Our automation team builds and looks after the end-of-line benches on the company's fuel pump lines.
We need a pressing and test workstation for one standing operator, about ten a year.

1. The work is a fuel pump of up to 1 kg, 115 mm long overall, with a body of 38 x 92 mm. On top are an 8 mm outlet, 13 mm high, on the axis, and two terminals 7 mm high, 13 mm off the axis and 10 mm apart. Beneath is an inlet 12 mm wide and 10 mm long, 9 mm off the axis on the other side.
2. Test two pumps at a time, each with its inlet at least 20 mm under oil but loaded above it: 6 bar, 60 to 600 L/h, up to 30 V and 20 A.
3. Three heads, two for testing and one to hold pumps for marking, each press with 300 N over 75 mm of travel. Shop air is 5 bar in a 10 mm hose. Movements take at most 3 s a test.
4. Failed pumps leave the row by themselves, into our boxes, 120 mm high.
5. Good pumps are laser-marked on the body. We supply the scan head (four M5 on a 64 mm square) and beam guard.
6. In sight over the work: two of our test instruments (150 x 260 x 345 mm, 6.6 kg) and a touchscreen (cut-out 192 x 138 mm) that takes a push of 100 N.
7. Two-hand control to ISO 13851 type IIIC, an emergency stop, and no upright axis that falls when the air supply fails. Our cabinet holds PLC and safety controller and sends 24 V and 48 V by plug.
8. Space: 1,800 wide, 1,200 deep, 2,000 mm high, with a 465 x 290 x 170 mm tote holding 15 kg at the right end. Worktop at 800 to 1,000 mm. At most 250 kg, rolled by hand, steady in place.
9. Oil dripping from pumps is caught.
10. Mid-priced; our fitters repair it with hand tools and catalogue parts.
11. The maker is a general engineering shop: machining, sheet metal, welding, printing and coating, with outside casting, moulding, plating and electronics.

---

**What the pump and the oil ask for**

The pump must go in dry, be sealed and fed from above, then run with its inlet in oil. That gives three load cases: 300 N of pressing, a head that moves up and down, and 15 kg hanging off the right end. Hands cause a fourth, the 100 N push on the screen.

**Seven stations in one row**

From left to right stand a start button, test head, reject gate, test head, reject gate, marking head and start button, 170 mm apart. With a 74 mm guard round each button the row takes 6 x 170 + 74 = 1,094 mm, so the table is 1,200 x 700 mm.

| Choice | Taken | Alternative | Why it loses |
|---|---|---|---|
| Pump into oil | whole head sinks 60 mm | tank rises 60 mm | 1.7 L of open oil slops at every stroke |
| Test nest | on the head | on a separate lift | the lift would have to hold the pressing force |
| Rejects | split nest opens over a chute | side pusher | the nest's rim blocks a push from the side |
| Panel | above and behind the heads | beside the table | 1,200 + 1,130 mm exceeds 1,800 |
| Table | 20 mm aluminium | steel of equal stiffness, 14 mm | about 40 kg more nearly uses up the mass limit |
| Frame | welded tube | bolted profile | 22 members need dozens of brackets |

**Pressing without loading the lift**

Each test head is a frame: back plate, two cheeks, top plate with the ram cylinder, and a dip plate that holds the pump. The force closes inside it. The ram's axis lies 71.5 mm from the middle of the back plate, so 402 N gives 28.7 N·m. At the most pierced row, 37 mm of width and 14 mm of thickness remain: 28,700 / (37 x 14² / 6) = 24 MPa, with the cheeks ignored.

With the ram up, the nozzle stands 58 mm over the outlet. Lifting a pump out of the nest with a ring takes 38 mm, which leaves 20 mm for the hand. The nozzle fits loosely round the outlet and seals on its end, so the rising ram leaves the pump in its nest. The block presses through urethane buffers, which let it settle square on the pump.

Lowered, the inlet's end is at 841 mm and the oil at 867 mm: 26 mm deep.

| Axis | Needs | Has at 5 bar |
|---|---|---|
| Ram, bore 32, stroke 75 | 300 N | π/4 x 32² x 0.5 = 402 N |
| Lift, bore 40, stroke 60 | under 10 kg, 98 N | π/4 x (40² - 16²) x 0.5 = 528 N |
| Gate, bore 32, stroke 80 | under 2 kg x 9.81 x 0.3 = 6 N | π/4 x (32² - 16²) x 0.5 = 302 N |

The lift runs on two carriages 95 mm apart. Its weight, at most 102 mm from the rail, loads each with at most 98 x 102 / 95 = 105 N; they are rated at 11.4 kN. A headed stud with side play joins the lift cylinder to the frame.

**A gate with room for the pump to fall**

The rear jaw carries the pump and draws back, while a ring on the fixed jaw holds the pump until it drops. A stroke of 20 mm would free it. But the carrier hangs only 96 mm above the spot where the pump lands, and a 115 mm pump standing on its end would lean on it and lodge. After 80 mm the carrier stands 85 mm behind the pump. Tipping that far, the pump's top has sunk to √(115² - 85²) = 77 mm and passes under. The fixed guide rods on either side could still catch a pump that tips sideways, which is to be tested.

The chute slopes 10 degrees and ends 159 mm above the shelf. At 20 degrees only about 104 mm would remain, too little for the 120 mm boxes. They stand in the drip tray, and over its 26 mm rim a box comes in with 159 - 26 - 120 = 13 mm to spare.

**Marking and display**

The marking head stands on the table, with an oval window in its back plate for the beam. The nest slides 10 mm to set the distance. Between nest and head the recess leaves 10 mm of table, which the clamp's 28.7 N·m loads with at most 28,700 / (191 x 10² / 6) = 9 MPa. The laser lies behind the row, and its neck ends in a plate with the scan head's 64 mm square.

The panel starts at 1,443 mm, 9 mm below the highest stop screw. Two 31.75 x 3 mm posts carry it. Let one post take the whole push on the screen, 764 mm above its foot, and the instruments' overhang of 130 N x 130 mm. The foot then sees (76,400 + 16,900) / 1,783 = 52 MPa. At the lower lead hole, 284 mm below the screen, about 690 mm³ of section modulus remains: (28,400 + 16,900) / 690 = 66 MPa.

**The tote beyond its supports**

The tote's centre lies 47 mm in front of the middle arm. If the front arm gives way, the middle one carries 150 x 217 / 170 = 191 N and the rear arm is pulled up. At 174 mm from the joint this is 33 N·m, or 1.7 kN in the M8 screw over a 20 mm lever. The tote's and bracket's own weight, about 8 kg, adds roughly half as much again.

**Pieces for ten benches a year**

Ten a year pays for no moulds or dies, so every piece starts as stock.

| Pieces | Material | Process | What it asks of the shape |
|---|---|---|---|
| Frame, panel stand | steel S235 | saw or laser, weld, coat | rivet nuts; vents in closed tubes |
| Panel, junction box | steel DC01 | laser, fold, weld (box), coat | panel's lips folded first |
| Tanks, tray, chute | stainless 304 | laser, fold, weld, coat (chute) | open troughs with welded ends |
| Table | aluminium 6061-T6 | router | rounded pocket corners |
| Head, gate and marker plates | aluminium 6061-T6 | mill | two clampings; edge holes in a jig |
| Tote bracket, front rails | aluminium 6063-T6 profile | saw, counterbore | slot 8 |
| Marker cover | aluminium 5052-H32 | laser, fold | one U |
| Nest and gate rings | acetal | turn | round, with drilled flanges |
| Nozzles, spacers | brass C360 | turn | made from bar |
| Lift studs, gate rods | stainless 303 | turn | made from bar |
| Shelves | PET | laser | flat |

Cylinders, rails, valves, meters, castors, tote and controls are bought.

**Oil, air and wiring**

Oil runs from pump through nozzle, hose, strainer, test block with pressure transmitter, isolating valve, flow meter and load valve back to the tank. A relief valve opens at 8 bar. The test heads' air tubes and switch leads pass down 48 x 28 mm ducts in the columns; hangers under the table carry the long runs. An interface board gathers the control leads, and two connectors lead to the cabinet.

**Building and service**

The frame is welded, coated and fitted out first. Heads and columns are built on a bench and screwed to the table with gates, tanks and valves. The table then goes on with eight M6 screws; panel and tote bracket follow. The junction cover comes off with four screws while the control leads stay in their entry strip; the 48 V cables and both connectors come down with it.

**Check against the brief**

| Target | Verdict |
|---|---|
| Pump fits | met: 38.6 mm nests; in the gates the pump's inlet must point to the front |
| Inlet 20 mm under oil | met: 26 mm with the tank filled to its overflow |
| 6 bar, 60 to 600 L/h | ratings met: valves and fittings for 10 bar or more, meter for 60 to 600 L/h; tightness and flow losses to be tested |
| 30 V, 20 A | met at the instruments' outputs; at 20 A about 4 m of 2.5 mm² lead loses some 0.6 V before the pump, and the probes are rated at just 20 A and lose some more, which is to be measured; will a little under 29.4 V at the pump do for the buyer? |
| 300 N over 75 mm | met by calculation: 402 N; friction to be tested |
| 3 s of movement | 2 x 75/150 + 2 x 60/100 = 2.2 s; to be tested |
| Rejects into 120 mm boxes | missed: the operator moves a failed pump into the gate and holds both buttons to drop it; falling clear and, when oily, sliding out are to be tested, and a dry one is drawn out by hand; the chute must be steepened until a dry pump slides, by test, and the shelf lowered to keep room for the boxes; may the operator carry failed pumps to the gate, or does the buyer want a transfer axis? |
| Marking | mount met; marking to be tested, as the closed slide leaves only about 4 mm free above the laser's axis; the beam's width and field have to be worked out against this gap, and the marker set lower if they don't pass; the laser stays off until scan head and guard close its interlock |
| Instruments and screen in sight, 100 N | met by calculation: 66 MPa, and even three times that at the hole's edge is under S235's yield point of 235 MPa |
| Two-hand control, emergency stop | provided; to be tested with the cabinet; missed for the safety distance: the buttons lie 170 mm from the nearest heads' axes, where ISO 13855 asks for 250 mm plus 1.6 mm per millisecond of stopping time, or without the 250 mm if shrouds keep the hands back; the buttons must be shrouded or moved farther off, as the measured stopping time demands |
| No fall without air | missed for a torn tube: check valves in the valve island hold the axes, which is to be tested, but a tube torn beyond them is not covered; each lift and ram cylinder needs a pilot-operated check valve in its lower port instead, at the cost of a pilot tube; its room on the lifts, whose lower ports lie 8 mm above the column cap, is to be checked |
| Plug connection, 24 V and 48 V | met: each instrument's 14 A passes through contacts for 25 A |
| 1,800 x 1,200 x 2,000 mm | met: about 1,620 x 1,020 x 1,775, castors at their worst angle |
| Worktop 800 to 1,000 mm | met: 907 mm |
| 250 kg | met by estimate: 209 kg |
| Rolls, stands steady | steady: met, as 100 N on the screen tips with 100 x 1.68 = 168 N·m and the weight, on levelling feet turned inward, holds about 209 x 9.81 x 0.244 = 500 N·m; rolling on the castors to be tested |
| Tote, 15 kg | met at the arm's screw: about 2.5 kN, where an M8 of class 8.8 holds 21 kN; sag to be tested |
| Drips caught | met for the stations, the boxes and the hoses under the table by recess, tanks and tray: the recess runs on to 22 mm behind the marking nest, whose rear edge would otherwise stand 18 mm outside it; the tray is 610 mm deep, as one of 316 mm would end 264 mm in front of the test blocks' rear; missed between recess and tote, where 236 mm needs a drip tray that isn't in the model yet |
| Price | not costed; parts and hours have to be priced before release |
| Repair | met for the bought units; nozzles, nest rings and interface board are made to drawing: will the buyer stock spares? |

Other points stay open. The start buttons are 1,020 mm apart, a wide reach; their place must be settled with the operators and the safety distance. Pressure is read after the hose, so the PLC must add the hose's loss. At 600 W, 1.7 L of oil warms by about 0.2 K a second, which limits long tests. Protection from hot oil is missed: a thermostat in each tank must cut the pump's current before the oil scalds or ignites; its setting, below both the oil's flash point and the heat that burns skin, has to be worked out. The marking head has a cheek on the right only, so its stiffness needs a test. The tote bracket's side member is held at its rear end by one small angle bracket; if that fails, the middle arm takes the load as reckoned above.

**Axes that can drop, oil that can overheat, buttons too near**

The model that follows doesn't yet have the check valves in the cylinders' ports, the thermostats, the shrouded or moved start buttons, the drip tray between recess and tote, or the steeper chute over a lower shelf. All of them hold up its release: check valves, thermostats and buttons for safety, and tray, chute and shelf because frame and sheet parts are made from it.

design.py (build123d, millimetres) builds the pieces and their assembly, and ends with product, the parts list, where each made piece names the folder of its shop programs. Its other words: bodies: what moves as one, the first standing still; joins: how the copies of a body hold; joints: a tree, each at 0 in the pose drawn; stops: copies that meet at the end of a range; cables: drawn only; order: each copy with the way it comes from, and how far; show: about six seconds of the product at work; carries: the load of its use; yearly: how many are made in a year; spec: the ratings, loads, sizes and flows of such a product; drives: what moves each axis; tools: tool points with their payload. Part 1 of 5:

FILE: design.py
"""Pressing and test workstation: two dipping test heads, two reject gates and a marking clamp on a welded bench."""

import functools
import math

from build123d import *


UP, DOWN, FRONT, REAR, LEFT, RIGHT = (0, 0, 1), (0, 0, -1), (0, -1, 0), (0, 1, 0), (-1, 0, 0), (1, 0, 0)
STANDING, HANGING = (Align.CENTER, Align.CENTER, Align.MIN), (Align.CENTER, Align.CENTER, Align.MAX)
SIDES = (-1, 1)

# Threads and screw holes; G1/8 and G1/4 are pipe threads to ISO 228
G18, G14 = 9.73, 13.16
THREAD_PITCH = {3: 0.5, 4: 0.7, 5: 0.8, 6: 1, 8: 1.25, G18: 0.907, 10: 1.25, 12: 1, G14: 1.337}
CORE = {3: 2.5, 4: 3.3, 5: 4.2, 6: 5, 8: 6.8, G18: 8.8, 10: 8.8, G14: 11.8}
CLEAR = {3: 3.4, 4: 4.5, 5: 5.5, 6: 6.6, 8: 9}
COUNTERBORE = {4: 8, 5: 9.5, 6: 11, 8: 14}
SINK = {4: 4.5, 5: 5.5, 6: 6.5, 8: 8.5}
DOWEL_D, DOWEL_TIGHT_D, DOWEL_SLIP_D, DOWEL_L, DOWEL_IN = 4, 3.98, 4.03, 20, 10  # ISO 2338 m6, tight in the back plate and sliding in its mate
RIVET_NUT, RIVET_NUT_SINK = {5: (7, 13.5, 6), 6: (9, 15.5, 7)}, 1.5  # countersunk blind rivet nuts in the tubes: hole, length, thread
LEAD_IN, CENTRE_D = 0.5, 2.5
EDGE_BREAK, GROUND_BREAK = 0.2, 0.3  # cut edges that a hand meets are broken by the chamfer mill or the grinder, or tumbled; they are drawn square
SHEET = 1.52  # also the inner radius of its bends

# Bench
BENCH_W, BENCH_D = 1200, 700
TABLE_Z, TABLE_T = 907, 20
UNDER_Z = TABLE_Z - TABLE_T
TUBE, TUBE_WALL, TUBE_R = 38.1, 3, 6
VENT_D, VENT_AT = 3.2, 60  # lets the air out while a closed tube is welded
CASTOR_H, CASTOR_PLATE, CASTOR_HOLES, CASTOR_TOP, PAD_T = 102, 90, 70, 4, 12.7
WHEEL_D, WHEEL_W, WHEEL_TRAIL, LEVELLER_X = 75, 30, 43, 61
MID_TOP = 520
LOW_Z, MID_Z, TOP_Z = CASTOR_H + PAD_T + TUBE / 2, MID_TOP - TUBE / 2, UNDER_Z - TUBE / 2
LEG_X, LEG_Y = (BENCH_W - TUBE) / 2, (BENCH_D - TUBE) / 2
CASTOR_XY = [(i * (BENCH_W - CASTOR_PLATE) / 2, j * (BENCH_D - CASTOR_PLATE) / 2) for i in SIDES for j in SIDES]
TABLE_SCREW_X, TABLE_SCREW_Y = 285, 200
TABLE_SCREWS = [(i * x, j * y) for x, y in ((TABLE_SCREW_X, LEG_Y), (LEG_X, TABLE_SCREW_Y)) for i in SIDES for j in SIDES]
TABLE_SCREW_SEAT, TABLE_SCREW_HOLE = 8, 8.2  # the M6 screws lie on washers in counterbores for M8, which leaves the weldment 1.1 of play
SHELF_T, SHELF_SCREW_X = 5, (150, 450)
TRAY_W, TRAY_D, TRAY_H, TRAY_Y, TRAY_DRAIN, TRAY_DRAIN_D = 1180, 610, 26, 0, (-517, -12), 14
STRIP_L, STRIP_H, STRIP_T, STRIP_SLOT, STRIP_X, STRIP_HOLES = 210, 30, 15, 9, (-313, 245), 180
STRIP_SCREW_X = [x + s * STRIP_HOLES / 2 for x in STRIP_X for s in SIDES]
CLIP_X, CLIP_W, CLIP_T, CLIP_H, CLIP_SCREW_Z, CLIP_HOSE_Z, CLIP_HOSE, CLIP_CAP_H, CLIP_HOLES = (-421, -307), 16, 12, 74, 9, 53, 9.7, 42, 29  # they grip the shop's 10 mm air hose
CLIP_Z = MID_Z - 2

# Stations: seven in a row
ROW_Y, STATION_PITCH = -190, 170
TEST_X, GATE_X, MARK_X, BUTTON_X = (-2 * STATION_PITCH, 0), (-STATION_PITCH, STATION_PITCH), 2 * STATION_PITCH, (-3 * STATION_PITCH, 3 * STATION_PITCH)
RECESS_DEEP, RECESS_X, RECESS_Y = 10, (-457, 215, 406, 424), (-280, -170, -130, -84)
FLOOR_Z = TABLE_Z - RECESS_DEEP
BIG_HOLES, BIG_HOLE_D, BIG_PLUG_H = [(-500, 295), (-450, 295), (-400, 295), (505, 295)], 30, 8
SPARE_TAPS = [(s * 584, y) for s in SIDES for y in (10, 298)] + [(-374, 170), (-402, -18)]

# Profile rail 15 with flanged carriage, ISO 12090
RAIL_W, RAIL_H, RAIL_PITCH, RAIL_GRIP, RAIL_SEAT = 15, 15, 60, 9.7, 1
GUIDE_H, CARRIAGE_ACROSS, CARRIAGE_ALONG, CARRIAGE_FLANGE = 24, 38, 30, 8.9
CARRIAGE_HOLES = [(i * CARRIAGE_ACROSS / 2, j * CARRIAGE_ALONG / 2) for i in SIDES for j in SIDES]
LIFT_RAIL_L, LIFT_RAIL_Z, RAM_RAIL_L, RAM_RAIL_Z = 280, 145, 220, 134.5

# Heads: x and y from the station's axis, z from the top of the base
PLATE_T, RIB_T, CORNER = 15, 12, 5
FOOT_Z = TABLE_Z + PLATE_T
HEAD_W, MARK_W, FRAME_H, COLUMN_H = 100, 174, 245, 300
SLIDE_FACE, SLIDE_T = 31, 10
BACK_FACE = SLIDE_FACE + SLIDE_T + GUIDE_H - RAIL_SEAT
BACK_REAR = BACK_FACE + PLATE_T
COLUMN_FACE = BACK_REAR + GUIDE_H - RAIL_SEAT
RIB_FRONT, RIB_D = COLUMN_FACE + PLATE_T, 61
COLUMN_END = RIB_FRONT + RIB_D
EDGE_X, MARK_EDGE_X = (HEAD_W - RIB_T) / 2, (MARK_W - RIB_T) / 2
RIB_SCREW_Z, RIB_END_Y = (30, 110, 190, 270), (RIB_FRONT + 14, COLUMN_END - 14)
BASE_W, BASE_FRONT, BASE_SCREW = 140, RECESS_Y[3] - ROW_Y, (60, 142)
DUCT_AT, DUCT_W, DUCT_D, DUCT_R = (10, 146), 48, 28, 8  # way for tubes and leads down the column
LEAD_SLOT = (-16, 30, 10, 26)  # x, z, width, height
END_SCREW_X, END_DOWEL_X, MARK_FOOT_X = 28, 16, 62
LIFT_STROKE, LIFT_Y, LIFT_CARRIAGE_Z = 60, 56, (108, 203)
LIFT_BODY, LIFT_L, LIFT_HOLES, LIFT_OUT, LIFT_PORT_FACE, CAP_FRONT = 53, 97, 38, 7, 28, 29
CAP_SCREWS = [(s * x, y) for s in SIDES for x, y in ((END_SCREW_X, COLUMN_FACE + PLATE_T / 2), *[(EDGE_X, y) for y in RIB_END_Y])]
COUPLER_W, COUPLER_D, COUPLER_H, COUPLER_SCREW_X = 60, 34, 17, 22
STUD_HEAD, STUD_HEAD_T, STUD_NECK, STUD_THREAD, STUD_PLAY = 22, 6, 12, 11, 0.3  # the head floats sideways under the coupler
STUD_L, STUD_RELIEF, STUD_TIP = COLUMN_H - FRAME_H - LIFT_OUT, 2.5, 0.8
CHEEK_D, CHEEK_SCREW_Y, CHEEK_SLOT = 37, BACK_FACE - 24, (BACK_FACE - 23, 65, 10, 72)  # slots: y, each side of the middle, width, length
CHEEK_SCREW_Z, CHEEK_TOP_Y = [FRAME_H / 2 + k * 30 for k in (-3, -1, 1, 3)], (BACK_FACE - 28, BACK_FACE - 10)
WINDOW_X, WINDOW_W, WINDOW_Z = 22, 22, ((21, 78), (136, 175))
MARK_RAIL_X, OVAL_W, OVAL_H, OVAL_Z, MARK_PIN = 47.5, 78, 110, 75.5, (39, 193)
TOP_STEP, TOP_STEP_Y, TOP_FRONT = 14, 10, -32
RAM_STROKE, RAM_UP_Z = 75, 174  # z of the carriage's middle with the rod drawn in
RAM_BODY, RAM_L, RAM_CAP, RAM_BOSS, RAM_HOLES, RAM_OUT, RAM_PORT_Z = 45, 168, 27.5, 15, 33, 47, 14
SPACER_D, SPACER_L, JOINT_HOLE = 11, 48, 30
RAM_CYLINDER_Z = FRAME_H + PLATE_T + SPACER_L

# The work: a fuel pump 115 long overall, with a body of 38 x 92, an outlet on its axis, two terminals 7 high and an inlet of 12 x 10 beneath
PUMP_D, OUTLET_D, OUTLET_L = 38, 8, 13

# Rams: z from the middle of the carriage
SLIDE_PLAY, SLIDE_LOW, SLIDE_TOP = 2, -31, 35  # play: to each cheek
SLIDE_W, MARK_SLIDE_W = (width - 2 * (RIB_T + SLIDE_PLAY) for width in (HEAD_W, MARK_W))
RAM_PLATE_T, RAM_PLATE_Y, RAM_PLATE_W, MARK_PLATE_W, RAM_SCREW_X, NOTCH_W, NOTCH_D = 12, (-38, 44), 72, 102, 8, 16, 12
RAM_PLATE_TOP = SLIDE_TOP + RAM_PLATE_T
GUSSET, GUSSET_T, GUSSET_LAND, GUSSET_SCREW, GUSSET_X, MARK_GUSSET_X = 28, 8, 12, 20, 29, 44
BLOCK_W, BLOCK_H, BLOCK_CORNER, SPRING_SQUARE, SHOULDER_D, SHOULDER_L = 46, 30, 2, 30, 6, 20
SPRING_D, SPRING_FREE, SPRING_H = 12, 10, 9.6  # four buffers press with 90 N as fitted, and give 1.3 more under the ram's 400 N
BLOCK_Z = SLIDE_TOP - SPRING_H - BLOCK_H
BLOCK_PORT_Z, PROBE_XY = 18, [(-13, -5), (-13, 5)]
HOLDER_X, HOLDER_T, HOLDER_Z, HOLDER_SCREW_Y = -8, 12, 0.2, 15
SEAL_LEAD, SEAL_LEAD_ANGLE, SEAL_LEAD_R = 1.3, 20, 0.3  # the O-ring's lead-in to ISO 3601-2, both edges rounded
NOZZLE_COLLAR_D, NOZZLE_COLLAR_H = 10.4, 1.5  # carries the O-ring past the lead-in
NOZZLE_SEAL_D, NOZZLE_SEAL_H = 10.6, NOZZLE_COLLAR_H + 2.2  # for O-ring 8 x 1.5 on the nozzle's neck
NOZZLE_AF, NOZZLE_L, NOZZLE_THREAD, NOZZLE_BORE, NOZZLE_WAY = 15.875, 17, 13, OUTLET_D + 0.4, 5  # the outlet lies loose in its socket
NOZZLE_NECK, NOZZLE_RELIEF, NOZZLE_TIP, PROBE_L = 8.2, 2, 0.7, 14
NOZZLE_STUD = NOZZLE_THREAD - NOZZLE_COLLAR_H - NOZZLE_RELIEF
FACE_SEAL_D, FACE_SEAL_T, FACE_SEAL_SQUEEZE = 11, 2.5, 0.4  # the outlet's end presses it by so much when the nozzle lands on the pump's shoulder
NOZZLE_SOCKET, NOZZLE_GROOVE, NOZZLE_GROOVE_W = OUTLET_L - FACE_SEAL_SQUEEZE + FACE_SEAL_T, FACE_SEAL_D + 0.3, FACE_SEAL_T + 0.1
NUT_H, JOINT_STUD, JOINT_IN = 5, 16, 11
JOINT_H = RAM_CYLINDER_Z - RAM_OUT + JOINT_IN - RAM_UP_Z - RAM_PLATE_TOP - NUT_H

# Nests
NEST_BORE, NEST_LEAD, NEST_FLOOR, NEST_FRONT = PUMP_D + 0.6, 2, 4, -50
INLET_D, INLET_X = 13, 9  # the inlet's hole turns the pump's terminals under the probes
RING_D, RING_T, RING_BOSS, RING_H, RING_SCREW_R, PILOT_D, PILOT_H, PILOT_PLAY = 72, 5, 48, 17, 30, 43, 3, 0.1
PILOT_DEEP = PILOT_H + 0.5
MARK_NEST_D, MARK_NEST_T, NEST_SLIDE_W, NEST_SLIDE_T, NEST_SLIDE_Y = 76, 12, 60, 14, (-38, 14)
NEST_SCREW, NEST_CLAMP, NEST_ADJUST, NEST_GUIDE_W, NEST_GUIDE_Y = (22, -28), (20, -8), 10, 12, (-28, 8)
NEST_GUIDE_X = (NEST_SLIDE_W + NEST_GUIDE_W) / 2 + 0.1
GUARD_D, GUARD_BORE, GUARD_WELL, GUARD_WEB, GUARD_SCREW_R, BUTTON_HOLE = 74, 38, 12, 4, 31, 22.3
LEFT_GUARD, RIGHT_GUARD = (18, 48, 39), (11, 52, 35)  # flange height, collar diameter, height

# Reject gates: the rear jaw carries the pump and draws back from under it, while the ring on the fixed jaw keeps the pump from following
GATE_STROKE, GATE_AXIS_Z = 80, 836  # the open carrier stands 140 from where a pump lands, so the pump falls flat under it
JAW_W, JAW_D, JAW_T, JAW_GAP, JAW_SCREW, GATE_RING_H, GATE_RING_ANGLE = 80, 44, 16, 0.5, (12, 34), 11, 45
JAW_POST, JAW_POST_H = 15.875, 15
JAW_Z = FLOOR_Z + JAW_POST_H
CARRIER_W, CARRIER_H, CARRIER_NECK, CARRIER_T, CARRIER_Y = 114, 30, 40, 20, 24
HANGER_W, HANGER_T, HANGER_BELOW, HANGER_SCREW_X = 100, 12, 24, 32
HANGER_Y = CARRIER_Y + CARRIER_T + GATE_STROKE + 1
GATE_ROD_X, GATE_ROD_D, GATE_ROD_L, GATE_ROD_SEAT, BUSH_D, BUSH_L, BUSH_PRESS = 39, 10, GATE_STROKE + 28, 4, 16, 16, 0.03
GATE_ROD_PLAY, GATE_ROD_THREAD = 0.04, 10
GATE_BODY, GATE_L, GATE_HOLES, GATE_PORT_FACE = 45, GATE_STROKE + 33, 32.5, 27  # its holes, and the lift cylinder's, are those of ISO 21287
DROP_W, DROP_Y = 46, (-23, HANGER_Y)

# Tanks and chute
TANK_W, TANK_D, TANK_Y, TANK_Z, TANK_LIP, TANK_PLAY = 198, 170, -177, 808, 16, 2
TANK_H = FLOOR_Z - TANK_Z
TANK_SCREW_X, TANK_DRAIN, TANK_PORT_D = TANK_W / 2 + 10, (-78, -65), 10
OVERFLOW_Z, RETURN_X, RETURN_PORT_Z = 872, (-62, -84), 821  # the test line and its relief valve return 46 under the oil's level
BOSS_D, BOSS_L = 12.7, 12
CHUTE_W, CHUTE_Y, CHUTE_Z, CHUTE_SLOPE, CHUTE_SIDE_Z = 408, (-268, 30), 737, 10, 805
CHUTE_NECK, CHUTE_LIP, CHUTE_TAB, CHUTE_SCREW_X, CHUTE_SCREW_IN = 366, 24, 60, 140, 15
SIEVE_PITCH, SIEVE_D, SIEVE_COUNT, SIEVE_Y = 9, 5, (6, 4), 108

# Marker: x from the middle of its housing, z from the table
MARKER_AT, MARKER_L, MARKER_W, MARKER_H, LASER_Z = (-7, 52), 350, 94, 143, 81
MARKER_END_T, MARKER_BOSS_T, MARKER_BASE_T, MARKER_BASE_Z, MARKER_SCREW_Y = 10, 8, 11, 30, 32
MARKER_DECK = MARKER_BASE_Z + MARKER_BASE_T
MARKER_FOOT_X, MARKER_FOOT_W, MARKER_FOOT_L, MARKER_FOOT_T, MARKER_WEB_T, MARKER_WEB_L, MARKER_FOOT_SCREW = (-130, 0, 130), 40, 104, 11, 10, 80, (13, 40)
COVER_W, COVER_Z, COVER_R, COVER_PLAY, COVER_SCREW_Z = 88, (62, 138), 8, 0.2, (74, 116)
NECK_D, NECK_BORE, NECK_FLANGE, NECK_FLANGE_T, NECK_L, NECK_PCD = 40, 24, 57, 7, 78, 48
SCAN_PLATE, SCAN_PLATE_T, SCAN_HOLES = 80, 9, 64  # takes the scan head of the user's marker
LASER_L, LASER_FLANGE_T = 260, 11

# Panel
PANEL_W, PANEL_H, PANEL_D, PANEL_Y, PANEL_Z, PANEL_SCREW_X, PANEL_SCREW_Y = 1130, 330, 20, -52, 1443, (-500, -150, 150, 500), 13
PANEL_LIP, LIP_RELIEF = 9, 70
INSTRUMENT_X, INSTRUMENT_W, INSTRUMENT_H, INSTRUMENT_D, INSTRUMENT_SCREW_Y = (-423, -225), 150, 260, 345, (110, 300)
POWER_SOCKET, LINK_SOCKET = (40, 40), (15, 100)  # on an instrument's back: each side of the middle, and height
SCREEN_AT, SCREEN_CUT, SCREEN_BEZEL, SCREEN_D, SCREEN_CLAMP_X = (442, 237), (192, 138), (204, 148), 34, 60  # 7 inch cut-out
GAUGE_X, GAUGE_Z, GAUGE_W, GAUGE_D, GAUGE_LEAD_Z, GROMMET_HOLE = (370, 441, 524), 100, 32, 26, 50, 6
POST_D, POST_X, POST_Y, POST_HOLE_D, POST_HOLES = 31.75, (-267, 415), -9, 22, (20, 48)  # the panel's stand; its holes count from the top
BEAM_X, BEAM_L, BEAM_W, BEAM_H, ARM_L = 4, 1100, 63.5, 31.75, 260
STAY_X, STAY_T, STAY_FOOT = (-530, 0, 544), 9.53, 50  # they take a hand's push on the panel
SHOE_W, SHOE_L, SHOE_T, SHOE_HOLES, SHOE_BORE = 40, 96, 9.53, 70, 25
LINER_T, LINER_PRESS = 1, 0.3  # rubber bushes and liners
BEAM_Y, BEAM_Z = PANEL_Y + SHEET + BEAM_W / 2, PANEL_Z + SHEET + BEAM_H / 2
INSTRUMENT_Z = BEAM_Z + BEAM_H / 2
POST_L = BEAM_Z - BEAM_H / 2 - TABLE_Z - SHOE_T

# Tote and its bracket, in slot 8 profiles
PROFILE, PROFILE_LIP, PROFILE_DEEP, SMALL_PROFILE, SLOT_W, PROFILE_SINK = 40, 4.5, 12.2, 30, 8.2, 14
UPRIGHT_Y, UPRIGHT_Z, UPRIGHT_SINK = (-335, -165), (480, UNDER_Z), 10
UPRIGHT_SCREW_Z = ((540, 820), (MID_Z, TOP_Z))
BRACKET_Z, BRACKET_FRONT, BRACKET_ARM_L, BEARER_X, BEARER_L = 677, -620, 332, (692, 942), 475
BRACKET_X, ARM_THREAD = BENCH_W / 2 + SMALL_PROFILE, 23
BRACKET_ARM_Y = (BRACKET_FRONT + PROFILE / 2, *UPRIGHT_Y)
BRACKET_SIDE_L = -BENCH_D / 2 - BRACKET_FRONT
BEARER_Y, BEARER_Z = BRACKET_FRONT + BEARER_L / 2, BRACKET_Z + PROFILE
ANGLE_L, ANGLE_W, ANGLE_T, ANGLE_HOLE = 36, 28, 5, 20  # ties the bracket's side to its middle arm
FENCE_H, FENCE_SCREW_Y = 60, (-200, -60, 80)
TOTE_AT, TOTE_W, TOTE_L, TOTE_H, TOTE_RIM = (804, -382), 260, 437, 170, 14

HOSE_HOLE, MARK_DUCT, LASER_DUCT, BUSHED_HOLE_D = (82, 120), (410, -92), (-240, 52), 20
BUSHED_HOLES = [(x + HOSE_HOLE[0], ROW_Y + HOSE_HOLE[1]) for x in TEST_X] + [MARK_DUCT, LASER_DUCT]
ISLAND_AT, ISLAND_W, ISLAND_D, ISLAND_H, ISLAND_HOLES, ISLAND_PITCH, TUBE_Z = (145, 195), 176, 90, 28, (164, 70), 11, 866
SERVICE_AT, SERVICE_W, SERVICE_D, SERVICE_H, SERVICE_HOLES = (145, 280), 176, 44, 34, 130
TEST_BLOCK_X, TEST_BLOCK_Y, TEST_BLOCK_W, TEST_BLOCK_D, TEST_BLOCK_H, TEST_BLOCK_SCREW = (-515, -228), 250, 80, 50, 32, (13.5, 17)
STRAINER_X, RELIEF_X, TRANSMITTER_X = -27, 0, 27  # the ports in a test block's front
STRAINER_L, STRAINER_IN, RELIEF_L, TRANSMITTER_L, NIPPLE_L, INLINE_L, METER_L, GALLERY_D = 12, 35, 40, 60, 8, 44, 70, 6.5
METER_NECK_D, METER_NECK_L, SUPPORT_W, SUPPORT_T, SUPPORT_HOLES = 20, 14, 50, 12, 36
ISOLATE_X = TEST_BLOCK_W / 2 + NIPPLE_L  # where each unit of a test line begins
METER_X = ISOLATE_X + INLINE_L + NIPPLE_L
LOAD_X = METER_X + METER_L + NIPPLE_L
LOOM_X, LOOM_Y, LOOM_W, LOOM_L, LOOM_H, LOOM_LIP = (-468, -112, 240), 82, 16, 102, 67, 16
LEAD_Z, CONTROL_Z, PANEL_LINE_Z, POWER_Z, HOSE_Z, RETURN_Z = 856, 851, 844, 837, 827, 815  # the layers of leads and hoses
BOARD_AT, BOARD_W, BOARD_D, BOARD_T, BOARD_R = (410, 200), 200, 100, 1.6, 2
BOARD_HOLES, BOARD_SCREW_D, STANDOFF_H = ((190, 90), (100, 63)), 3.2, 6
JUNCTION_W, JUNCTION_D, JUNCTION_H, JUNCTION_LIP, JUNCTION_Y, JUNCTION_HOLES = 214, 176, 70, 18, 218, 110
JUNCTION_Z, JUNCTION_FRONT = UNDER_Z - JUNCTION_H, JUNCTION_Y - JUNCTION_D / 2
ENTRY_W, ENTRY_D, ENTRY_H, ENTRY_HOLES, ENTRY_NOTCH = 208, 14, 44, 196, (186, 41)
ENTRY_Y = JUNCTION_FRONT + SHEET + ENTRY_D / 2
GLAND_X, GLAND_Z, GLAND_D, GLAND_H, GLAND_THREAD, GLAND_NUT, POWER_LEAD_D = (323, 345, 367), 832, 12, 19, 6, (15, 2.8), 6
POWER_X, SIGNAL_X, SOCKET_Y, SOCKET_D, SOCKET_BACK, EARTH_AT = 345, 420, 276, 36, 24, (400, 284)
STOP_X, STOP_Z, STOP_PLATE, STOP_PLATE_T, STOP_HOLES, STOP_RING_H, PANEL_NUT_H = 70, 812, (70, 108), 3.04, 44, 6, 3
INPUT_PITCH, OTHER_PITCH, PLUG_H, INPUT_LEAD_D = 11, 12.5, 7, 3
INPUT_PLUGS = [((k - 7.5) * INPUT_PITCH, 41) for k in range(16)]  # 14 reed switches between the 2 start buttons
LEAD_D = {"dump": 4, "island": 6, **{f"{name} {k}": 4 for k in (2, 1) for name in ("load", "flow", "isolate", "pressure")}, "switch 1": 3, "switch 2": 3, "screen": 5, "switch 3": 3, "stop": 4}
OTHER_PLUGS = {name: ((k - 7) * OTHER_PITCH, 9 if name == "island" else 22) for k, name in enumerate(LEAD_D)}
SUPPLY_PLUG, SIGNAL_PLUG = (65, -38), (0, -38)


def facing(spots, out):
    """Places at the spots, each with its z along out."""
    return [Plane(spot, z_dir=out).location for spot in spots]


def aimed(spot, out, along):
    return Plane(spot, x_dir=along, z_dir=out).location


def square(across, z=0, y=0):
    return [(i * across / 2, y + j * across / 2, z) for i in SIDES for j in SIDES]


def mirrored(x, y, z):
    return [(s * x, y, z) for s in SIDES]


def drilled(spots, out, d, depth):
    with Locations(*facing(spots, out)):
        Cylinder(d / 2, depth, align=HANGING, mode=Mode.SUBTRACT)


def tapped(spots, out, d, depth):
    """Blind threads, drilled three pitches deeper."""
    drilled(spots, out, d, depth)
    drilled(spots, out, CORE[d], depth + 3 * THREAD_PITCH[d])


def counterbored(spots, out, d, depth, sink=None):
    with Locations(*facing(spots, out)):
        CounterBoreHole(CLEAR[d] / 2, COUNTERBORE[d] / 2, sink or SINK[d], depth)


def led_in(spots, out, d, size=LEAD_IN):
    with Locations(*facing(spots, out)):
        Cone(d / 2, d / 2 + size, size, align=HANGING, mode=Mode.SUBTRACT)


def doweled(spots, out, d=DOWEL_TIGHT_D):
    drilled(spots, out, d, DOWEL_IN + 1.5)  # reamed, with room for the reamer's lead
    led_in(spots, out, d)


def block(x, y, z, mode=Mode.ADD):
    """A box between the pairs x, y and z."""
    with Locations((sum(x) / 2, sum(y) / 2, sum(z) / 2)):
        Box(abs(x[1] - x[0]), abs(y[1] - y[0]), abs(z[1] - z[0]), mode=mode)


def boss(spots, out, d, height):
    with Locations(*facing(spots, out)):
        Cylinder(d / 2, height, align=STANDING)


def hexagon(across, z0, z1, mode=Mode.ADD):
    with BuildSketch(Plane.XY.offset(z0)) as flats:
        RegularPolygon(across / 2, 6, major_radius=False)
    extrude(flats.sketch, amount=z1 - z0, mode=mode)


def span(size):
    return (-size / 2, size / 2)


def cut_corners(width, y0, y1, corner=CORNER):
    """A plate's outline, symmetric in x, with its four corners cut."""
    with BuildSketch() as outline:
        with Locations((0, (y0 + y1) / 2)):
            Rectangle(width, y1 - y0)
        chamfer(outline.vertices(), corner)
    return outline.sketch


def folded(plane, corners, thickness=SHEET, radius=SHEET):
    """The section of a bent sheet whose middle runs through the corners."""
    with BuildSketch(plane) as section:
        with BuildLine():
            FilletPolyline(*corners, radius=radius + thickness / 2)
        trace(line_width=thickness)
    return section.sketch


def rail_holes(length, middle):
    count = int(length // RAIL_PITCH) + 1
    return [middle + (k - (count - 1) / 2) * RAIL_PITCH for k in range(count)]


def bolt_circle(x, turn):
    """The four screws round the marker's beam."""
    return [(x, NECK_PCD / 2 * math.cos(math.radians(a + turn)), NECK_PCD / 2 * math.sin(math.radians(a + turn))) for a in (0, 90, 180, 270)]


# ---------------------------------------------------------------- frame
def rivet_nut_holes(spots, out, d):
    if spots:
        drilled(spots, out, RIVET_NUT[d][0], TUBE_WALL)
        led_in(spots, out, RIVET_NUT[d][0], RIVET_NUT_SINK)


def square_tube(length, mitred=False, outside=(), top=(), top_thread=6, width=TUBE, height=TUBE):
    """A tube along x with its outer face toward -y, and holes for rivet nuts: (x, z) in that face, (x) in the upper face."""
    with BuildPart() as tube:
        with BuildSketch(Plane.YZ):
            RectangleRounded(width, height, TUBE_R)
            RectangleRounded(width - 2 * TUBE_WALL, height - 2 * TUBE_WALL, TUBE_R - TUBE_WALL, mode=Mode.SUBTRACT)
        extrude(amount=length / 2, both=True)
        if mitred:
            for s in SIDES:
                split(bisect_by=Plane((s * (length - width) / 2, 0, 0), z_dir=(-s, -1, 0)), keep=Keep.TOP)
        rivet_nut_holes([(x, -width / 2, z) for x, z in outside], FRONT, 6)
        rivet_nut_holes([(x, 0, height / 2) for x in top], UP, top_thread)
        if not outside and not top:
            drilled([(VENT_AT - length / 2, width / 2, 0)], REAR, VENT_D, TUBE_WALL)
    return tube.part


def make_top_long_rail():
    return square_tube(BENCH_W, True, top=span(2 * TABLE_SCREW_X))


def make_top_front_rail():
    return square_tube(BENCH_W, True, [(STOP_X + x, 0) for x in span(STOP_HOLES)], span(2 * TABLE_SCREW_X))


def make_top_left_rail():
    return square_tube(BENCH_D, True, top=span(2 * TABLE_SCREW_Y))


def make_top_right_rail():
    return square_tube(BENCH_D, True, [(UPRIGHT_Y[1], 0)], span(2 * TABLE_SCREW_Y))


def make_low_front_rail():
    return square_tube(BENCH_W, True, [(x, 0) for x in STRIP_SCREW_X])


def make_low_rear_rail():
    return square_tube(BENCH_W, True)


def make_low_side_rail():
    return square_tube(BENCH_D, True)


def make_mid_front_rail():
    return square_tube(BENCH_W - 2 * TUBE, False, [(x, 0) for x in STRIP_SCREW_X], [s * x for s in SIDES for x in SHELF_SCREW_X], 5)


def make_mid_rear_rail():
    return square_tube(BENCH_W - 2 * TUBE, False, [(-x, CLIP_Z + CLIP_SCREW_Z - MID_Z) for x in CLIP_X], [s * x for s in SIDES for x in SHELF_SCREW_X], 5)


def make_cross_rail():
    return square_tube(BENCH_D - 2 * TUBE)


def make_mid_right_rail():
    return square_tube(BENCH_D - 2 * TUBE, outside=[(UPRIGHT_Y[1], 0)])


def make_leg():
    return square_tube(TOP_Z - LOW_Z - TUBE)


def make_bracket_leg():
    return square_tube(TOP_Z - LOW_Z - TUBE, outside=[(z - (TOP_Z + LOW_Z) / 2, -UPRIGHT_Y[0] - LEG_Y) for z in UPRIGHT_SCREW_Z[0]])


def make_upper_strut():
    return square_tube(TOP_Z - MID_Z - TUBE)


def make_lower_strut():
    return square_tube(MID_Z - LOW_Z - TUBE)


def make_castor_pad():
    with BuildPart() as pad:
        with BuildSketch():
            RectangleRounded(CASTOR_PLATE, CASTOR_PLATE, 2)
        extrude(amount=PAD_T)
        drilled(square(CASTOR_HOLES), DOWN, 8, PAD_T)
    return pad.part


def make_shelf():
    """The right-hand shelf, from the bench's middle; turned round it is the left one."""
    with BuildPart() as shelf:
        with BuildSketch():
            with Locations((BENCH_W / 4, 0)):
                Rectangle(BENCH_W / 2 - 2, BENCH_D - 6)
            with Locations(*[(x, s * LEG_Y) for x in (0, LEG_X) for s in SIDES]):
                RectangleRounded(TUBE + 12, TUBE + 12, 4, mode=Mode.SUBTRACT)  # clear of the legs and their welds
        extrude(amount=SHELF_T)
        drilled([(x, s * LEG_Y, 0) for x in SHELF_SCREW_X for s in SIDES], DOWN, CLEAR[6], SHELF_T)  # room for the sheet to grow
        drilled([(-TRAY_DRAIN[0], -TRAY_Y - TRAY_DRAIN[1], 0)], DOWN, TRAY_DRAIN_D + 10, SHELF_T)  # under the tray's drain
    return shelf.part


def make_tray():
    side = (TRAY_D - SHEET) / 2
    with BuildPart() as tray:
        extrude(folded(Plane.YZ, [(-side, TRAY_H), (-side, SHEET / 2), (side, SHEET / 2), (side, TRAY_H)]), amount=TRAY_W / 2 - SHEET, both=True)
        drilled([(*TRAY_DRAIN, 0)], DOWN, TRAY_DRAIN_D, SHEET)
    return tray.part


def end_wall(width, height):
    """Closes a folded trough; its lower corners follow the bends."""
    with BuildSketch() as outline:
        Rectangle(width, height, align=(Align.CENTER, Align.MIN))
        fillet(outline.vertices().group_by(Axis.Y)[0], 2 * SHEET)
    extrude(outline.sketch, amount=SHEET)


def make_tray_end():
    with BuildPart() as end:
        end_wall(TRAY_D, TRAY_H)
    return end.part


def make_front_rail():
    """Profile 15 x 30 with one slot 8."""
    with BuildPart() as rail:
        with BuildSketch(Plane.YZ) as section:
            Rectangle(STRIP_T, STRIP_H, align=(Align.MAX, Align.CENTER))
            fillet(section.vertices(), 2)
            lip, floor = 2.2 - STRIP_T, STRIP_SLOT - STRIP_T
            half = [(-STRIP_T, SLOT_W / 2), (lip, SLOT_W / 2), (lip, 8.2), (lip + 2.5, 8.2), (floor, 4)]
            Polygon(*[(y, -z) for y, z in half], *half[::-1], align=None, mode=Mode.SUBTRACT)
        extrude(amount=STRIP_L / 2, both=True)
        counterbored(mirrored(STRIP_HOLES / 2, -STRIP_T, 0), FRONT, 6, STRIP_T, STRIP_SLOT)
    return rail.part


def make_hose_clip():
    with BuildPart() as clip:
        with BuildSketch(Plane.YZ):
            Rectangle(CLIP_T, CLIP_H, align=Align.MIN)
            with Locations((CLIP_T, CLIP_HOSE_Z)):
                Circle(CLIP_HOSE / 2, mode=Mode.SUBTRACT)
        extrude(amount=CLIP_W / 2, both=True)
        counterbored([(0, CLIP_T, CLIP_SCREW_Z)], REAR, 6, CLIP_T)
        drilled([(0, CLIP_T, CLIP_HOSE_Z + s * CLIP_HOLES / 2) for s in SIDES], REAR, 4, CLIP_T)
    return clip.part


def make_clip_cap():
    with BuildPart() as cap:
        with BuildSketch(Plane.YZ):
            Rectangle(CLIP_T, CLIP_CAP_H, align=(Align.MIN, Align.CENTER))
            Circle(CLIP_HOSE / 2, mode=Mode.SUBTRACT)
        extrude(amount=CLIP_W / 2, both=True)
        counterbored([(0, CLIP_T, s * CLIP_HOLES / 2) for s in SIDES], REAR, 4, CLIP_T)
    return cap.part


# ---------------------------------------------------------------- table
COLUMN_SCREWS = [(x + s * EDGE_X, ROW_Y + y) for x in TEST_X for s in SIDES for y in RIB_END_Y]
BASE_SCREWS = [(TEST_X[1] + s * BASE_SCREW[0], ROW_Y + BASE_SCREW[1]) for s in SIDES]
MARK_SCREWS = [(MARK_X + s * MARK_FOOT_X, ROW_Y + BACK_FACE + PLATE_T / 2) for s in SIDES]
MARK_CHEEK_SCREW = (MARK_X + MARK_EDGE_X, ROW_Y + CHEEK_SCREW_Y)
TANK_SCREWS = [(x + s * TANK_SCREW_X, TANK_Y) for x in TEST_X for s in SIDES]
JAW_POSTS = [(x + s * JAW_SCREW[0], ROW_Y - JAW_SCREW[1]) for x in GATE_X for s in SIDES]
HANGER_SCREWS = [(x + s * HANGER_SCREW_X, ROW_Y + HANGER_Y + HANGER_T / 2) for x in GATE_X for s in SIDES]
NEST_CLAMPS = [(MARK_X + s * NEST_CLAMP[0], ROW_Y + NEST_CLAMP[1]) for s in SIDES]
NEST_GUIDE_SCREWS = [(MARK_X + s * NEST_GUIDE_X, ROW_Y + y) for s in SIDES for y in NEST_GUIDE_Y]
GUARD_SCREWS = [(x + s * GUARD_SCREW_R, ROW_Y) for x in BUTTON_X for s in SIDES]
MARKER_FOOT_SCREWS = [(MARKER_AT[0] + x + s * MARKER_FOOT_SCREW[0], MARKER_AT[1] + s * MARKER_FOOT_SCREW[1]) for x in MARKER_FOOT_X for s in SIDES]
SHOE_SCREWS = [(x, POST_Y + s * SHOE_HOLES / 2) for x in POST_X for s in SIDES]
CHUTE_SCREWS = [(s * x, y) for s in SIDES for x, y in ((CHUTE_SCREW_X, CHUTE_Y[0] - CHUTE_SCREW_IN - 4), (CHUTE_W / 2 + CHUTE_SCREW_IN, CHUTE_Y[1] - CHUTE_TAB / 2))]
ISLAND_SCREWS = [(ISLAND_AT[0] + i * ISLAND_HOLES[0] / 2, ISLAND_AT[1] + j * ISLAND_HOLES[1] / 2) for i in SIDES for j in SIDES]
SERVICE_SCREWS = [(SERVICE_AT[0] + s * SERVICE_HOLES / 2, SERVICE_AT[1]) for s in SIDES]
TEST_BLOCK_SCREWS = [(x + s * TEST_BLOCK_SCREW[0], TEST_BLOCK_Y + TEST_BLOCK_SCREW[1]) for x in TEST_BLOCK_X for s in SIDES]
SUPPORT_X = [x + METER_X + METER_L - METER_NECK_L / 2 for x in TEST_BLOCK_X]
SUPPORT_SCREWS = [(x, TEST_BLOCK_Y + y) for x in SUPPORT_X for y in span(SUPPORT_HOLES)]
LOOM_SCREW_Y = LOOM_L / 2 + LOOM_LIP - 7
LOOM_SCREWS = [(x, LOOM_Y + s * LOOM_SCREW_Y) for x in LOOM_X for s in SIDES]
BOARD_SCREWS = [(i * w / 2, j * d / 2) for w, d in BOARD_HOLES for i in SIDES for j in SIDES]
STANDOFFS = [(BOARD_AT[0] + x, BOARD_AT[1] + y) for x, y in BOARD_SCREWS]
JUNCTION_SCREW_X = JUNCTION_W / 2 + JUNCTION_LIP - 7
JUNCTION_SCREWS = [(BOARD_AT[0] + i * JUNCTION_SCREW_X, JUNCTION_Y + j * JUNCTION_HOLES / 2) for i in SIDES for j in SIDES]
ENTRY_SCREWS = [(BOARD_AT[0] + x, ENTRY_Y) for x in span(ENTRY_HOLES)]


def level(points, z):
    return [(x, y, z) for x, y in points]


def make_table():
    floor = TABLE_T - RECESS_DEEP
    with BuildPart() as table:
        extrude(cut_corners(BENCH_W, *span(BENCH_D)), amount=TABLE_T)
        with BuildSketch(Plane.XY.offset(floor)) as recess:  # catches the drips along the stations
            (x0, x1, x2, x3), (y0, y1, y2, y3) = RECESS_X, RECESS_Y
            Polygon((x0, y0), (x3, y0), (x3, y1), (x2, y1), (x2, y2), (x1, y2), (x1, y3), (x0, y3), align=None)
            fillet(recess.vertices(), 8)
        extrude(amount=RECESS_DEEP, mode=Mode.SUBTRACT)
        with BuildSketch():
            with Locations(*[(x, TANK_Y) for x in TEST_X]):
                RectangleRounded(TANK_W + 2 * TANK_PLAY, TANK_D + 2 * TANK_PLAY, 6)
            with Locations(*[(x, ROW_Y + sum(DROP_Y) / 2) for x in GATE_X]):
                RectangleRounded(DROP_W, DROP_Y[1] - DROP_Y[0], 6)
            with Locations(*[(x + DUCT_AT[0], ROW_Y + DUCT_AT[1]) for x in TEST_X]):
                RectangleRounded(DUCT_W, DUCT_D, DUCT_R)
            with Locations(*NEST_CLAMPS):
                SlotCenterToCenter(NEST_ADJUST, CLEAR[5], rotation=90)
            for spots, d in ((BIG_HOLES, BIG_HOLE_D), (BUSHED_HOLES, BUSHED_HOLE_D), ([(x, POST_Y) for x in POST_X] + [(x, ROW_Y) for x in BUTTON_X], SHOE_BORE)):
                with Locations(*spots):
                    Circle(d / 2)
        extrude(amount=TABLE_T, mode=Mode.SUBTRACT)
        with Locations(*level(TABLE_SCREWS, TABLE_T)):
            CounterBoreHole(TABLE_SCREW_HOLE / 2, COUNTERBORE[TABLE_SCREW_SEAT] / 2, SINK[TABLE_SCREW_SEAT], TABLE_T)
        counterbored(level(HANGER_SCREWS, TABLE_T), UP, 5, TABLE_T)
        for spots, d in ((COLUMN_SCREWS + MARK_SCREWS, CLEAR[6]), (GUARD_SCREWS + [MARK_CHEEK_SCREW], CLEAR[5]), (SPARE_TAPS, 6), (SHOE_SCREWS, 8),
                         (BASE_SCREWS + JAW_POSTS + MARKER_FOOT_SCREWS, 5), (TANK_SCREWS + NEST_GUIDE_SCREWS, 4)):
            drilled(level(spots, 0), DOWN, d, TABLE_T)
        tapped(level(CHUTE_SCREWS + ISLAND_SCREWS + SERVICE_SCREWS + TEST_BLOCK_SCREWS + SUPPORT_SCREWS + LOOM_SCREWS + JUNCTION_SCREWS + ENTRY_SCREWS + [EARTH_AT], 0), DOWN, 5, 14)
        tapped(level(STANDOFFS, 0), DOWN, 3, 8)
    return table.part


def make_tank():
    """Floor, sides and lips; the two ends are welded on."""
    side, lip = (TANK_W - SHEET) / 2, TANK_W / 2 + TANK_LIP
    half = [(lip, TANK_H + SHEET / 2), (side, TANK_H + SHEET / 2), (side, SHEET / 2)]
    with BuildPart() as tank:
        extrude(folded(Plane.XZ, half + [(-x, z) for x, z in half[::-1]]), amount=TANK_D / 2 - SHEET, both=True)
        drilled(mirrored(TANK_SCREW_X, 0, TANK_H), DOWN, CLEAR[5], SHEET)
        drilled([(*TANK_DRAIN, 0)], DOWN, CLEAR[8], SHEET)
    return tank.part


def make_tank_end():
    with BuildPart() as end:
        end_wall(TANK_W, TANK_H)
        drilled([(TANK_DRAIN[0], OVERFLOW_Z - TANK_Z, 0)], DOWN, TANK_PORT_D, SHEET)  # overflow, which drips past the drain into the tray
    return end.part


def make_tank_rear_end():
    with BuildPart() as end:
        end_wall(TANK_W, TANK_H)
        drilled([(x, RETURN_PORT_Z - TANK_Z, 0) for x in RETURN_X], DOWN, TANK_PORT_D, SHEET)  # for the return fittings
    return end.part


def make_drain_boss():
    with BuildPart() as drain:
        Cylinder(BOSS_D / 2, BOSS_L, align=STANDING)
        drilled([(0, 0, 0)], DOWN, 8, BOSS_L)
    return drain.part


def chute_floor(y):
    """Height of the chute's underside, y behind its front wall, from the floor's front edge."""
    return -y * math.tan(math.radians(CHUTE_SLOPE))


def make_chute():
    """Sloping floor, front wall and lip. The user's box for rejects stands in the drip tray under its open end."""
    deep, high, inner = CHUTE_Y[1] - CHUTE_Y[0], UNDER_Z - CHUTE_Z, CHUTE_W / 2 - SHEET
    corners = [(deep, chute_floor(deep) + SHEET / 2), (SHEET / 2, chute_floor(SHEET / 2) + SHEET / 2), (SHEET / 2, high - SHEET / 2), (-CHUTE_LIP - 4, high - SHEET / 2)]
    with BuildPart() as chute:
        extrude(folded(Plane.YZ, corners), amount=inner, both=True)
        for s in SIDES:
            block((s * CHUTE_NECK / 2, s * CHUTE_W), (-2 * CHUTE_LIP, 2 * SHEET), (CHUTE_SIDE_Z - CHUTE_Z, high), Mode.SUBTRACT)
        drilled(mirrored(CHUTE_SCREW_X, -CHUTE_SCREW_IN - 4, high), UP, CLEAR[6], SHEET)
        with BuildSketch(Plane.XY.rotated((-CHUTE_SLOPE, 0, 0))):
            with Locations(*[(x, SIEVE_Y) for x in GATE_X]), GridLocations(SIEVE_PITCH, SIEVE_PITCH, *SIEVE_COUNT):
                Circle(SIEVE_D / 2)  # drips pass to the tray
            with Locations((TEST_X[1] + TANK_DRAIN[0], TANK_Y + TANK_DRAIN[1] - CHUTE_Y[0] + 4)):
                Circle(12)  # under the tank's drain
        extrude(amount=2 * SHEET, both=True, mode=Mode.SUBTRACT)
    return chute.part


def chute_side(hand):
    deep, high, top = CHUTE_Y[1] - CHUTE_Y[0], UNDER_Z - CHUTE_Z, CHUTE_SIDE_Z - CHUTE_Z
    with BuildPart() as side:
        with BuildSketch(Plane.YZ):
            Polygon((0, 0), (deep, chute_floor(deep)), (deep, top), (0, top), align=None)
        extrude(amount=-hand * SHEET)
        middle = -hand * SHEET / 2
        extrude(folded(Plane.XZ.offset(CHUTE_TAB / 2 - deep), [(middle, top), (middle, high - SHEET / 2), (hand * CHUTE_LIP, high - SHEET / 2)]), amount=CHUTE_TAB / 2, both=True)
        drilled([(hand * CHUTE_SCREW_IN, deep - CHUTE_TAB / 2, high)], UP, CLEAR[6], SHEET)
    return side.part


def make_left_chute_side():
    return chute_side(-1)


def make_right_chute_side():
    return chute_side(1)


# ---------------------------------------------------------------- columns
def duct(thickness):
    with BuildSketch() as way:
        with Locations(DUCT_AT):
            RectangleRounded(DUCT_W, DUCT_D, DUCT_R)
    extrude(way.sketch, amount=thickness, mode=Mode.SUBTRACT)


def rail_seat(x, face, z0, z1):
    """The shallow groove that lines a rail up."""
    with BuildSketch(Plane.XZ.offset(-face)) as seat:
        with Locations((x, (z0 + z1) / 2)):
            RectangleRounded(RAIL_W + 0.1, z1 - z0, 3.5)
    extrude(seat.sketch, amount=-RAIL_SEAT, mode=Mode.SUBTRACT)


def column_foot(width):
    with BuildPart() as foot:
        extrude(cut_corners(width, BASE_FRONT, COLUMN_END, CORNER if width > HEAD_W else 1), amount=PLATE_T)
        duct(PLATE_T)
        drilled([(s * EDGE_X, y, 0) for s in SIDES for y in RIB_END_Y], DOWN, CLEAR[6], PLATE_T)
        if width > HEAD_W:
            counterbored(mirrored(*BASE_SCREW, PLATE_T), UP, 5, PLATE_T)
    return foot.part


def make_column_base():
    return column_foot(BASE_W)


def make_column_riser():
    return column_foot(HEAD_W)  # flush under the left column


def make_column_plate():
    with BuildPart() as plate:
        with BuildSketch(Plane.XZ.offset(-COLUMN_FACE)):
            Rectangle(HEAD_W, COLUMN_H, align=(Align.CENTER, Align.MIN))
            with Locations(LEAD_SLOT[:2]):
                SlotOverall(LEAD_SLOT[3], LEAD_SLOT[2], rotation=90, mode=Mode.SUBTRACT)
        extrude(amount=-PLATE_T)
        rail_seat(0, COLUMN_FACE, -10, COLUMN_H + 10)
        drilled([(0, COLUMN_FACE, z) for z in rail_holes(LIFT_RAIL_L, LIFT_RAIL_Z)], FRONT, 4, PLATE_T)
        counterbored([(s * EDGE_X, COLUMN_FACE, z) for s in SIDES for z in RIB_SCREW_Z], FRONT, 5, PLATE_T)
        tapped(mirrored(END_SCREW_X, COLUMN_FACE + PLATE_T / 2, COLUMN_H), UP, 5, 12)
    return plate.part


def make_column_rib():
    with BuildPart() as rib:
        with BuildSketch(Plane.YZ):
            with Locations((RIB_FRONT, 0)):
                Rectangle(RIB_D, COLUMN_H, align=Align.MIN)
        extrude(amount=RIB_T / 2, both=True)
        tapped([(0, RIB_FRONT, z) for z in RIB_SCREW_Z], FRONT, 5, 12)
        tapped([(0, y, 0) for y in RIB_END_Y], DOWN, 6, 17)
        tapped([(0, y, COLUMN_H) for y in RIB_END_Y], UP, 5, 12)
    return rib.part


def make_right_column_rib():
    with BuildPart() as rib:
        add(make_column_rib())
        tapped([(0, COLUMN_END, z) for z in RIB_SCREW_Z], REAR, 5, 12)  # spare, for cable clips
    return rib.part


def make_column_cap():
    with BuildPart() as cap:
        extrude(cut_corners(HEAD_W, CAP_FRONT, COLUMN_END, 3), amount=PLATE_T)
        duct(PLATE_T)
        drilled([(0, LIFT_Y, 0)], DOWN, 22, PLATE_T)
        counterbored(square(LIFT_HOLES, y=LIFT_Y), DOWN, 6, PLATE_T)
        counterbored(level(CAP_SCREWS, PLATE_T), UP, 5, PLATE_T)
    return cap.part


def make_lift_coupler():
    with BuildPart() as coupler:
        extrude(cut_corners(COUPLER_W, *span(COUPLER_D), 2), amount=COUPLER_H)
        drilled([(0, 0, 0)], DOWN, STUD_NECK + 2, COUPLER_H)
        drilled([(0, 0, 0)], DOWN, STUD_HEAD + 2, STUD_HEAD_T + STUD_PLAY)
        counterbored(mirrored(COUPLER_SCREW_X, 0, COUPLER_H), UP, 5, COUPLER_H)
    return coupler.part


def make_lift_stud():
    with BuildPart() as stud:
        Cylinder(STUD_HEAD / 2, STUD_HEAD_T, align=STANDING)
        Cylinder(STUD_NECK / 2, STUD_L, align=STANDING)
        Cylinder(3, STUD_L + STUD_RELIEF, align=STANDING)
        boss([(0, 0, STUD_L + STUD_RELIEF)], UP, 8, STUD_THREAD)
        chamfer(stud.edges().group_by(Axis.Z)[-1], STUD_TIP)
        drilled([(0, -STUD_NECK / 2, 28)], FRONT, 4.2, STUD_NECK)  # for a tommy bar
    return stud.part


# ---------------------------------------------------------------- head frames
def back_screws(xs, z):
    return [spot for x in xs for spot in mirrored(x, BACK_FACE + PLATE_T / 2, z)]


def back_plate_end(xs, z, out):
    tapped(back_screws(xs, z), out, 5, 12)
    doweled(back_screws([END_DOWEL_X], z), out)


def ram_rail_seats(xs):
    for x in xs:
        rail_seat(x, BACK_FACE, RAM_RAIL_Z - RAM_RAIL_L / 2 - 5, FRAME_H + 10)
    drilled([(x, BACK_FACE, z) for x in xs for z in rail_holes(RAM_RAIL_L, RAM_RAIL_Z)], FRONT, 4, PLATE_T)

def make_back_plate():
    with BuildPart() as plate:
        with BuildSketch(Plane.XZ.offset(-BACK_FACE)):
            Rectangle(HEAD_W, FRAME_H, align=(Align.CENTER, Align.MIN))
            for z0, z1 in WINDOW_Z:
                with Locations(*[(s * WINDOW_X, (z0 + z1) / 2) for s in SIDES]):
                    RectangleRounded(WINDOW_W, z1 - z0, 6, mode=Mode.SUBTRACT)
        extrude(amount=-PLATE_T)
        ram_rail_seats([0])
        counterbored([(x, BACK_FACE, z + dz) for z in LIFT_CARRIAGE_Z for x, dz in CARRIAGE_HOLES], FRONT, 5, PLATE_T)
        counterbored([(s * EDGE_X, BACK_REAR, z) for s in SIDES for z in CHEEK_SCREW_Z], REAR, 5, PLATE_T)
        back_plate_end([END_SCREW_X, EDGE_X], FRAME_H, UP)
        back_plate_end([END_SCREW_X], 0, DOWN)
    return plate.part


def make_window_plate():
    """The back plate of the marking head; the beam passes through its oval, under the closed slide, to the part of the pump above the ring."""
    with BuildPart() as plate:
        with BuildSketch(Plane.XZ.offset(-BACK_FACE)):
            Rectangle(MARK_W, FRAME_H, align=(Align.CENTER, Align.MIN))
            with Locations((0, OVAL_Z)):
                SlotOverall(OVAL_H, OVAL_W, rotation=90, mode=Mode.SUBTRACT)
        extrude(amount=-PLATE_T)
        ram_rail_seats(span(2 * MARK_RAIL_X))
        counterbored([(s * MARK_EDGE_X, BACK_REAR, z) for s in SIDES for z in CHEEK_SCREW_Z], REAR, 5, PLATE_T)
        tapped(mirrored(MARK_PIN[0], BACK_REAR, MARK_PIN[1]), REAR, 3, 6)
        back_plate_end([END_SCREW_X, MARK_EDGE_X], FRAME_H, UP)
        tapped(mirrored(MARK_FOOT_X, BACK_FACE + PLATE_T / 2, 0), DOWN, 6, 17)
    return plate.part


def make_cheek():
    y, off, width, length = CHEEK_SLOT
    with BuildPart() as cheek:
        with BuildSketch(Plane.YZ):
            with Locations((BACK_FACE - CHEEK_D, 0)):
                Rectangle(CHEEK_D, FRAME_H, align=Align.MIN)
            with Locations(*[(y, FRAME_H / 2 + s * off) for s in SIDES]):
                SlotOverall(length, width, rotation=90, mode=Mode.SUBTRACT)
        extrude(amount=RIB_T / 2, both=True)
        tapped([(0, BACK_FACE, z) for z in CHEEK_SCREW_Z], REAR, 5, 12)
        tapped([(0, y, FRAME_H) for y in CHEEK_TOP_Y], UP, 5, 12)
        tapped([(0, CHEEK_SCREW_Y, 0)], DOWN, 5, 12)
    return cheek.part


def dip_screws(z):
    return back_screws([END_SCREW_X], z) + mirrored(EDGE_X, CHEEK_SCREW_Y, z)


def top_plate(width, lifted):
    w, n, edge = width / 2, width / 2 - TOP_STEP, (width - RIB_T) / 2
    half = [(n - CORNER, TOP_FRONT), (n, TOP_FRONT + CORNER), (n, TOP_STEP_Y - CORNER), (n + CORNER, TOP_STEP_Y), (w - 3, TOP_STEP_Y), (w, TOP_STEP_Y + 3), (w, BACK_REAR - 2), (w - 2, BACK_REAR)]
    with BuildPart() as plate:
        with BuildSketch() as outline:
            Polygon(*half, *[(-x, y) for x, y in half[::-1]], align=None)
            fillet([v for v in outline.vertices() if n - 0.1 < abs(v.X) < n + CORNER + 0.1 and 0 < v.Y < TOP_STEP_Y + 0.1], 6)
            Circle(JOINT_HOLE / 2, mode=Mode.SUBTRACT)
        extrude(amount=PLATE_T)
        counterbored(square(RAM_HOLES), DOWN, 6, PLATE_T)
        counterbored(back_screws([END_SCREW_X, edge], PLATE_T) + [spot for y in CHEEK_TOP_Y for spot in mirrored(edge, y, PLATE_T)], UP, 5, PLATE_T)
        doweled(mirrored(END_DOWEL_X, BACK_FACE + PLATE_T / 2, 0), DOWN, DOWEL_SLIP_D)
        if lifted:
            drilled(mirrored(COUPLER_SCREW_X, LIFT_Y, 0), DOWN, 5, PLATE_T)
    return plate.part


def make_top_plate():
    return top_plate(HEAD_W, True)


def make_wide_top_plate():
    return top_plate(MARK_W, False)


def make_frame_riser():
    """Flush under the marking head's back plate and cheek."""
    w, front = MARK_W / 2, BACK_FACE - CHEEK_D
    with BuildPart() as riser:
        with BuildSketch() as outline:
            Polygon((-w, BACK_FACE), (w - RIB_T, BACK_FACE), (w - RIB_T, front), (w, front), (w, BACK_REAR), (-w, BACK_REAR), align=None)
            fillet([v for v in outline.vertices() if 0 < v.X < w - 1 and v.Y > front + 1], 6)
        extrude(amount=PLATE_T)
        drilled(mirrored(MARK_FOOT_X, BACK_FACE + PLATE_T / 2, 0), DOWN, CLEAR[6], PLATE_T)
        drilled([(MARK_EDGE_X, CHEEK_SCREW_Y, 0)], DOWN, CLEAR[5], PLATE_T)
    return riser.part


def make_cylinder_spacer():
    with BuildPart() as spacer:
        Cylinder(SPACER_D / 2, SPACER_L, align=STANDING)
        drilled([(0, 0, 0)], DOWN, CLEAR[6], SPACER_L)
    return spacer.part


# ---------------------------------------------------------------- rams
def slide_plate(width, rails, gusset_x):
    with BuildPart() as plate:
        with BuildSketch(Plane.XZ.offset(-SLIDE_FACE)) as outline:
            with Locations((0, SLIDE_LOW)):
                Rectangle(width, SLIDE_TOP - SLIDE_LOW, align=(Align.CENTER, Align.MIN))
            chamfer(outline.vertices().group_by(Axis.Y)[0], 2)
        extrude(amount=-SLIDE_T)
        counterbored([(x + dx, SLIDE_FACE, z) for x in rails for dx, z in CARRIAGE_HOLES], FRONT, 5, SLIDE_T)
        counterbored(mirrored(gusset_x, SLIDE_FACE + SLIDE_T, SLIDE_TOP - GUSSET_SCREW), REAR, 4, SLIDE_T)
        tapped(mirrored(RAM_SCREW_X, SLIDE_FACE + SLIDE_T / 2, SLIDE_TOP), UP, 5, 12)
    return plate.part


def make_slide_plate():
    return slide_plate(SLIDE_W, [0], GUSSET_X)


def make_wide_slide_plate():
    return slide_plate(MARK_SLIDE_W, span(2 * MARK_RAIL_X), MARK_GUSSET_X)
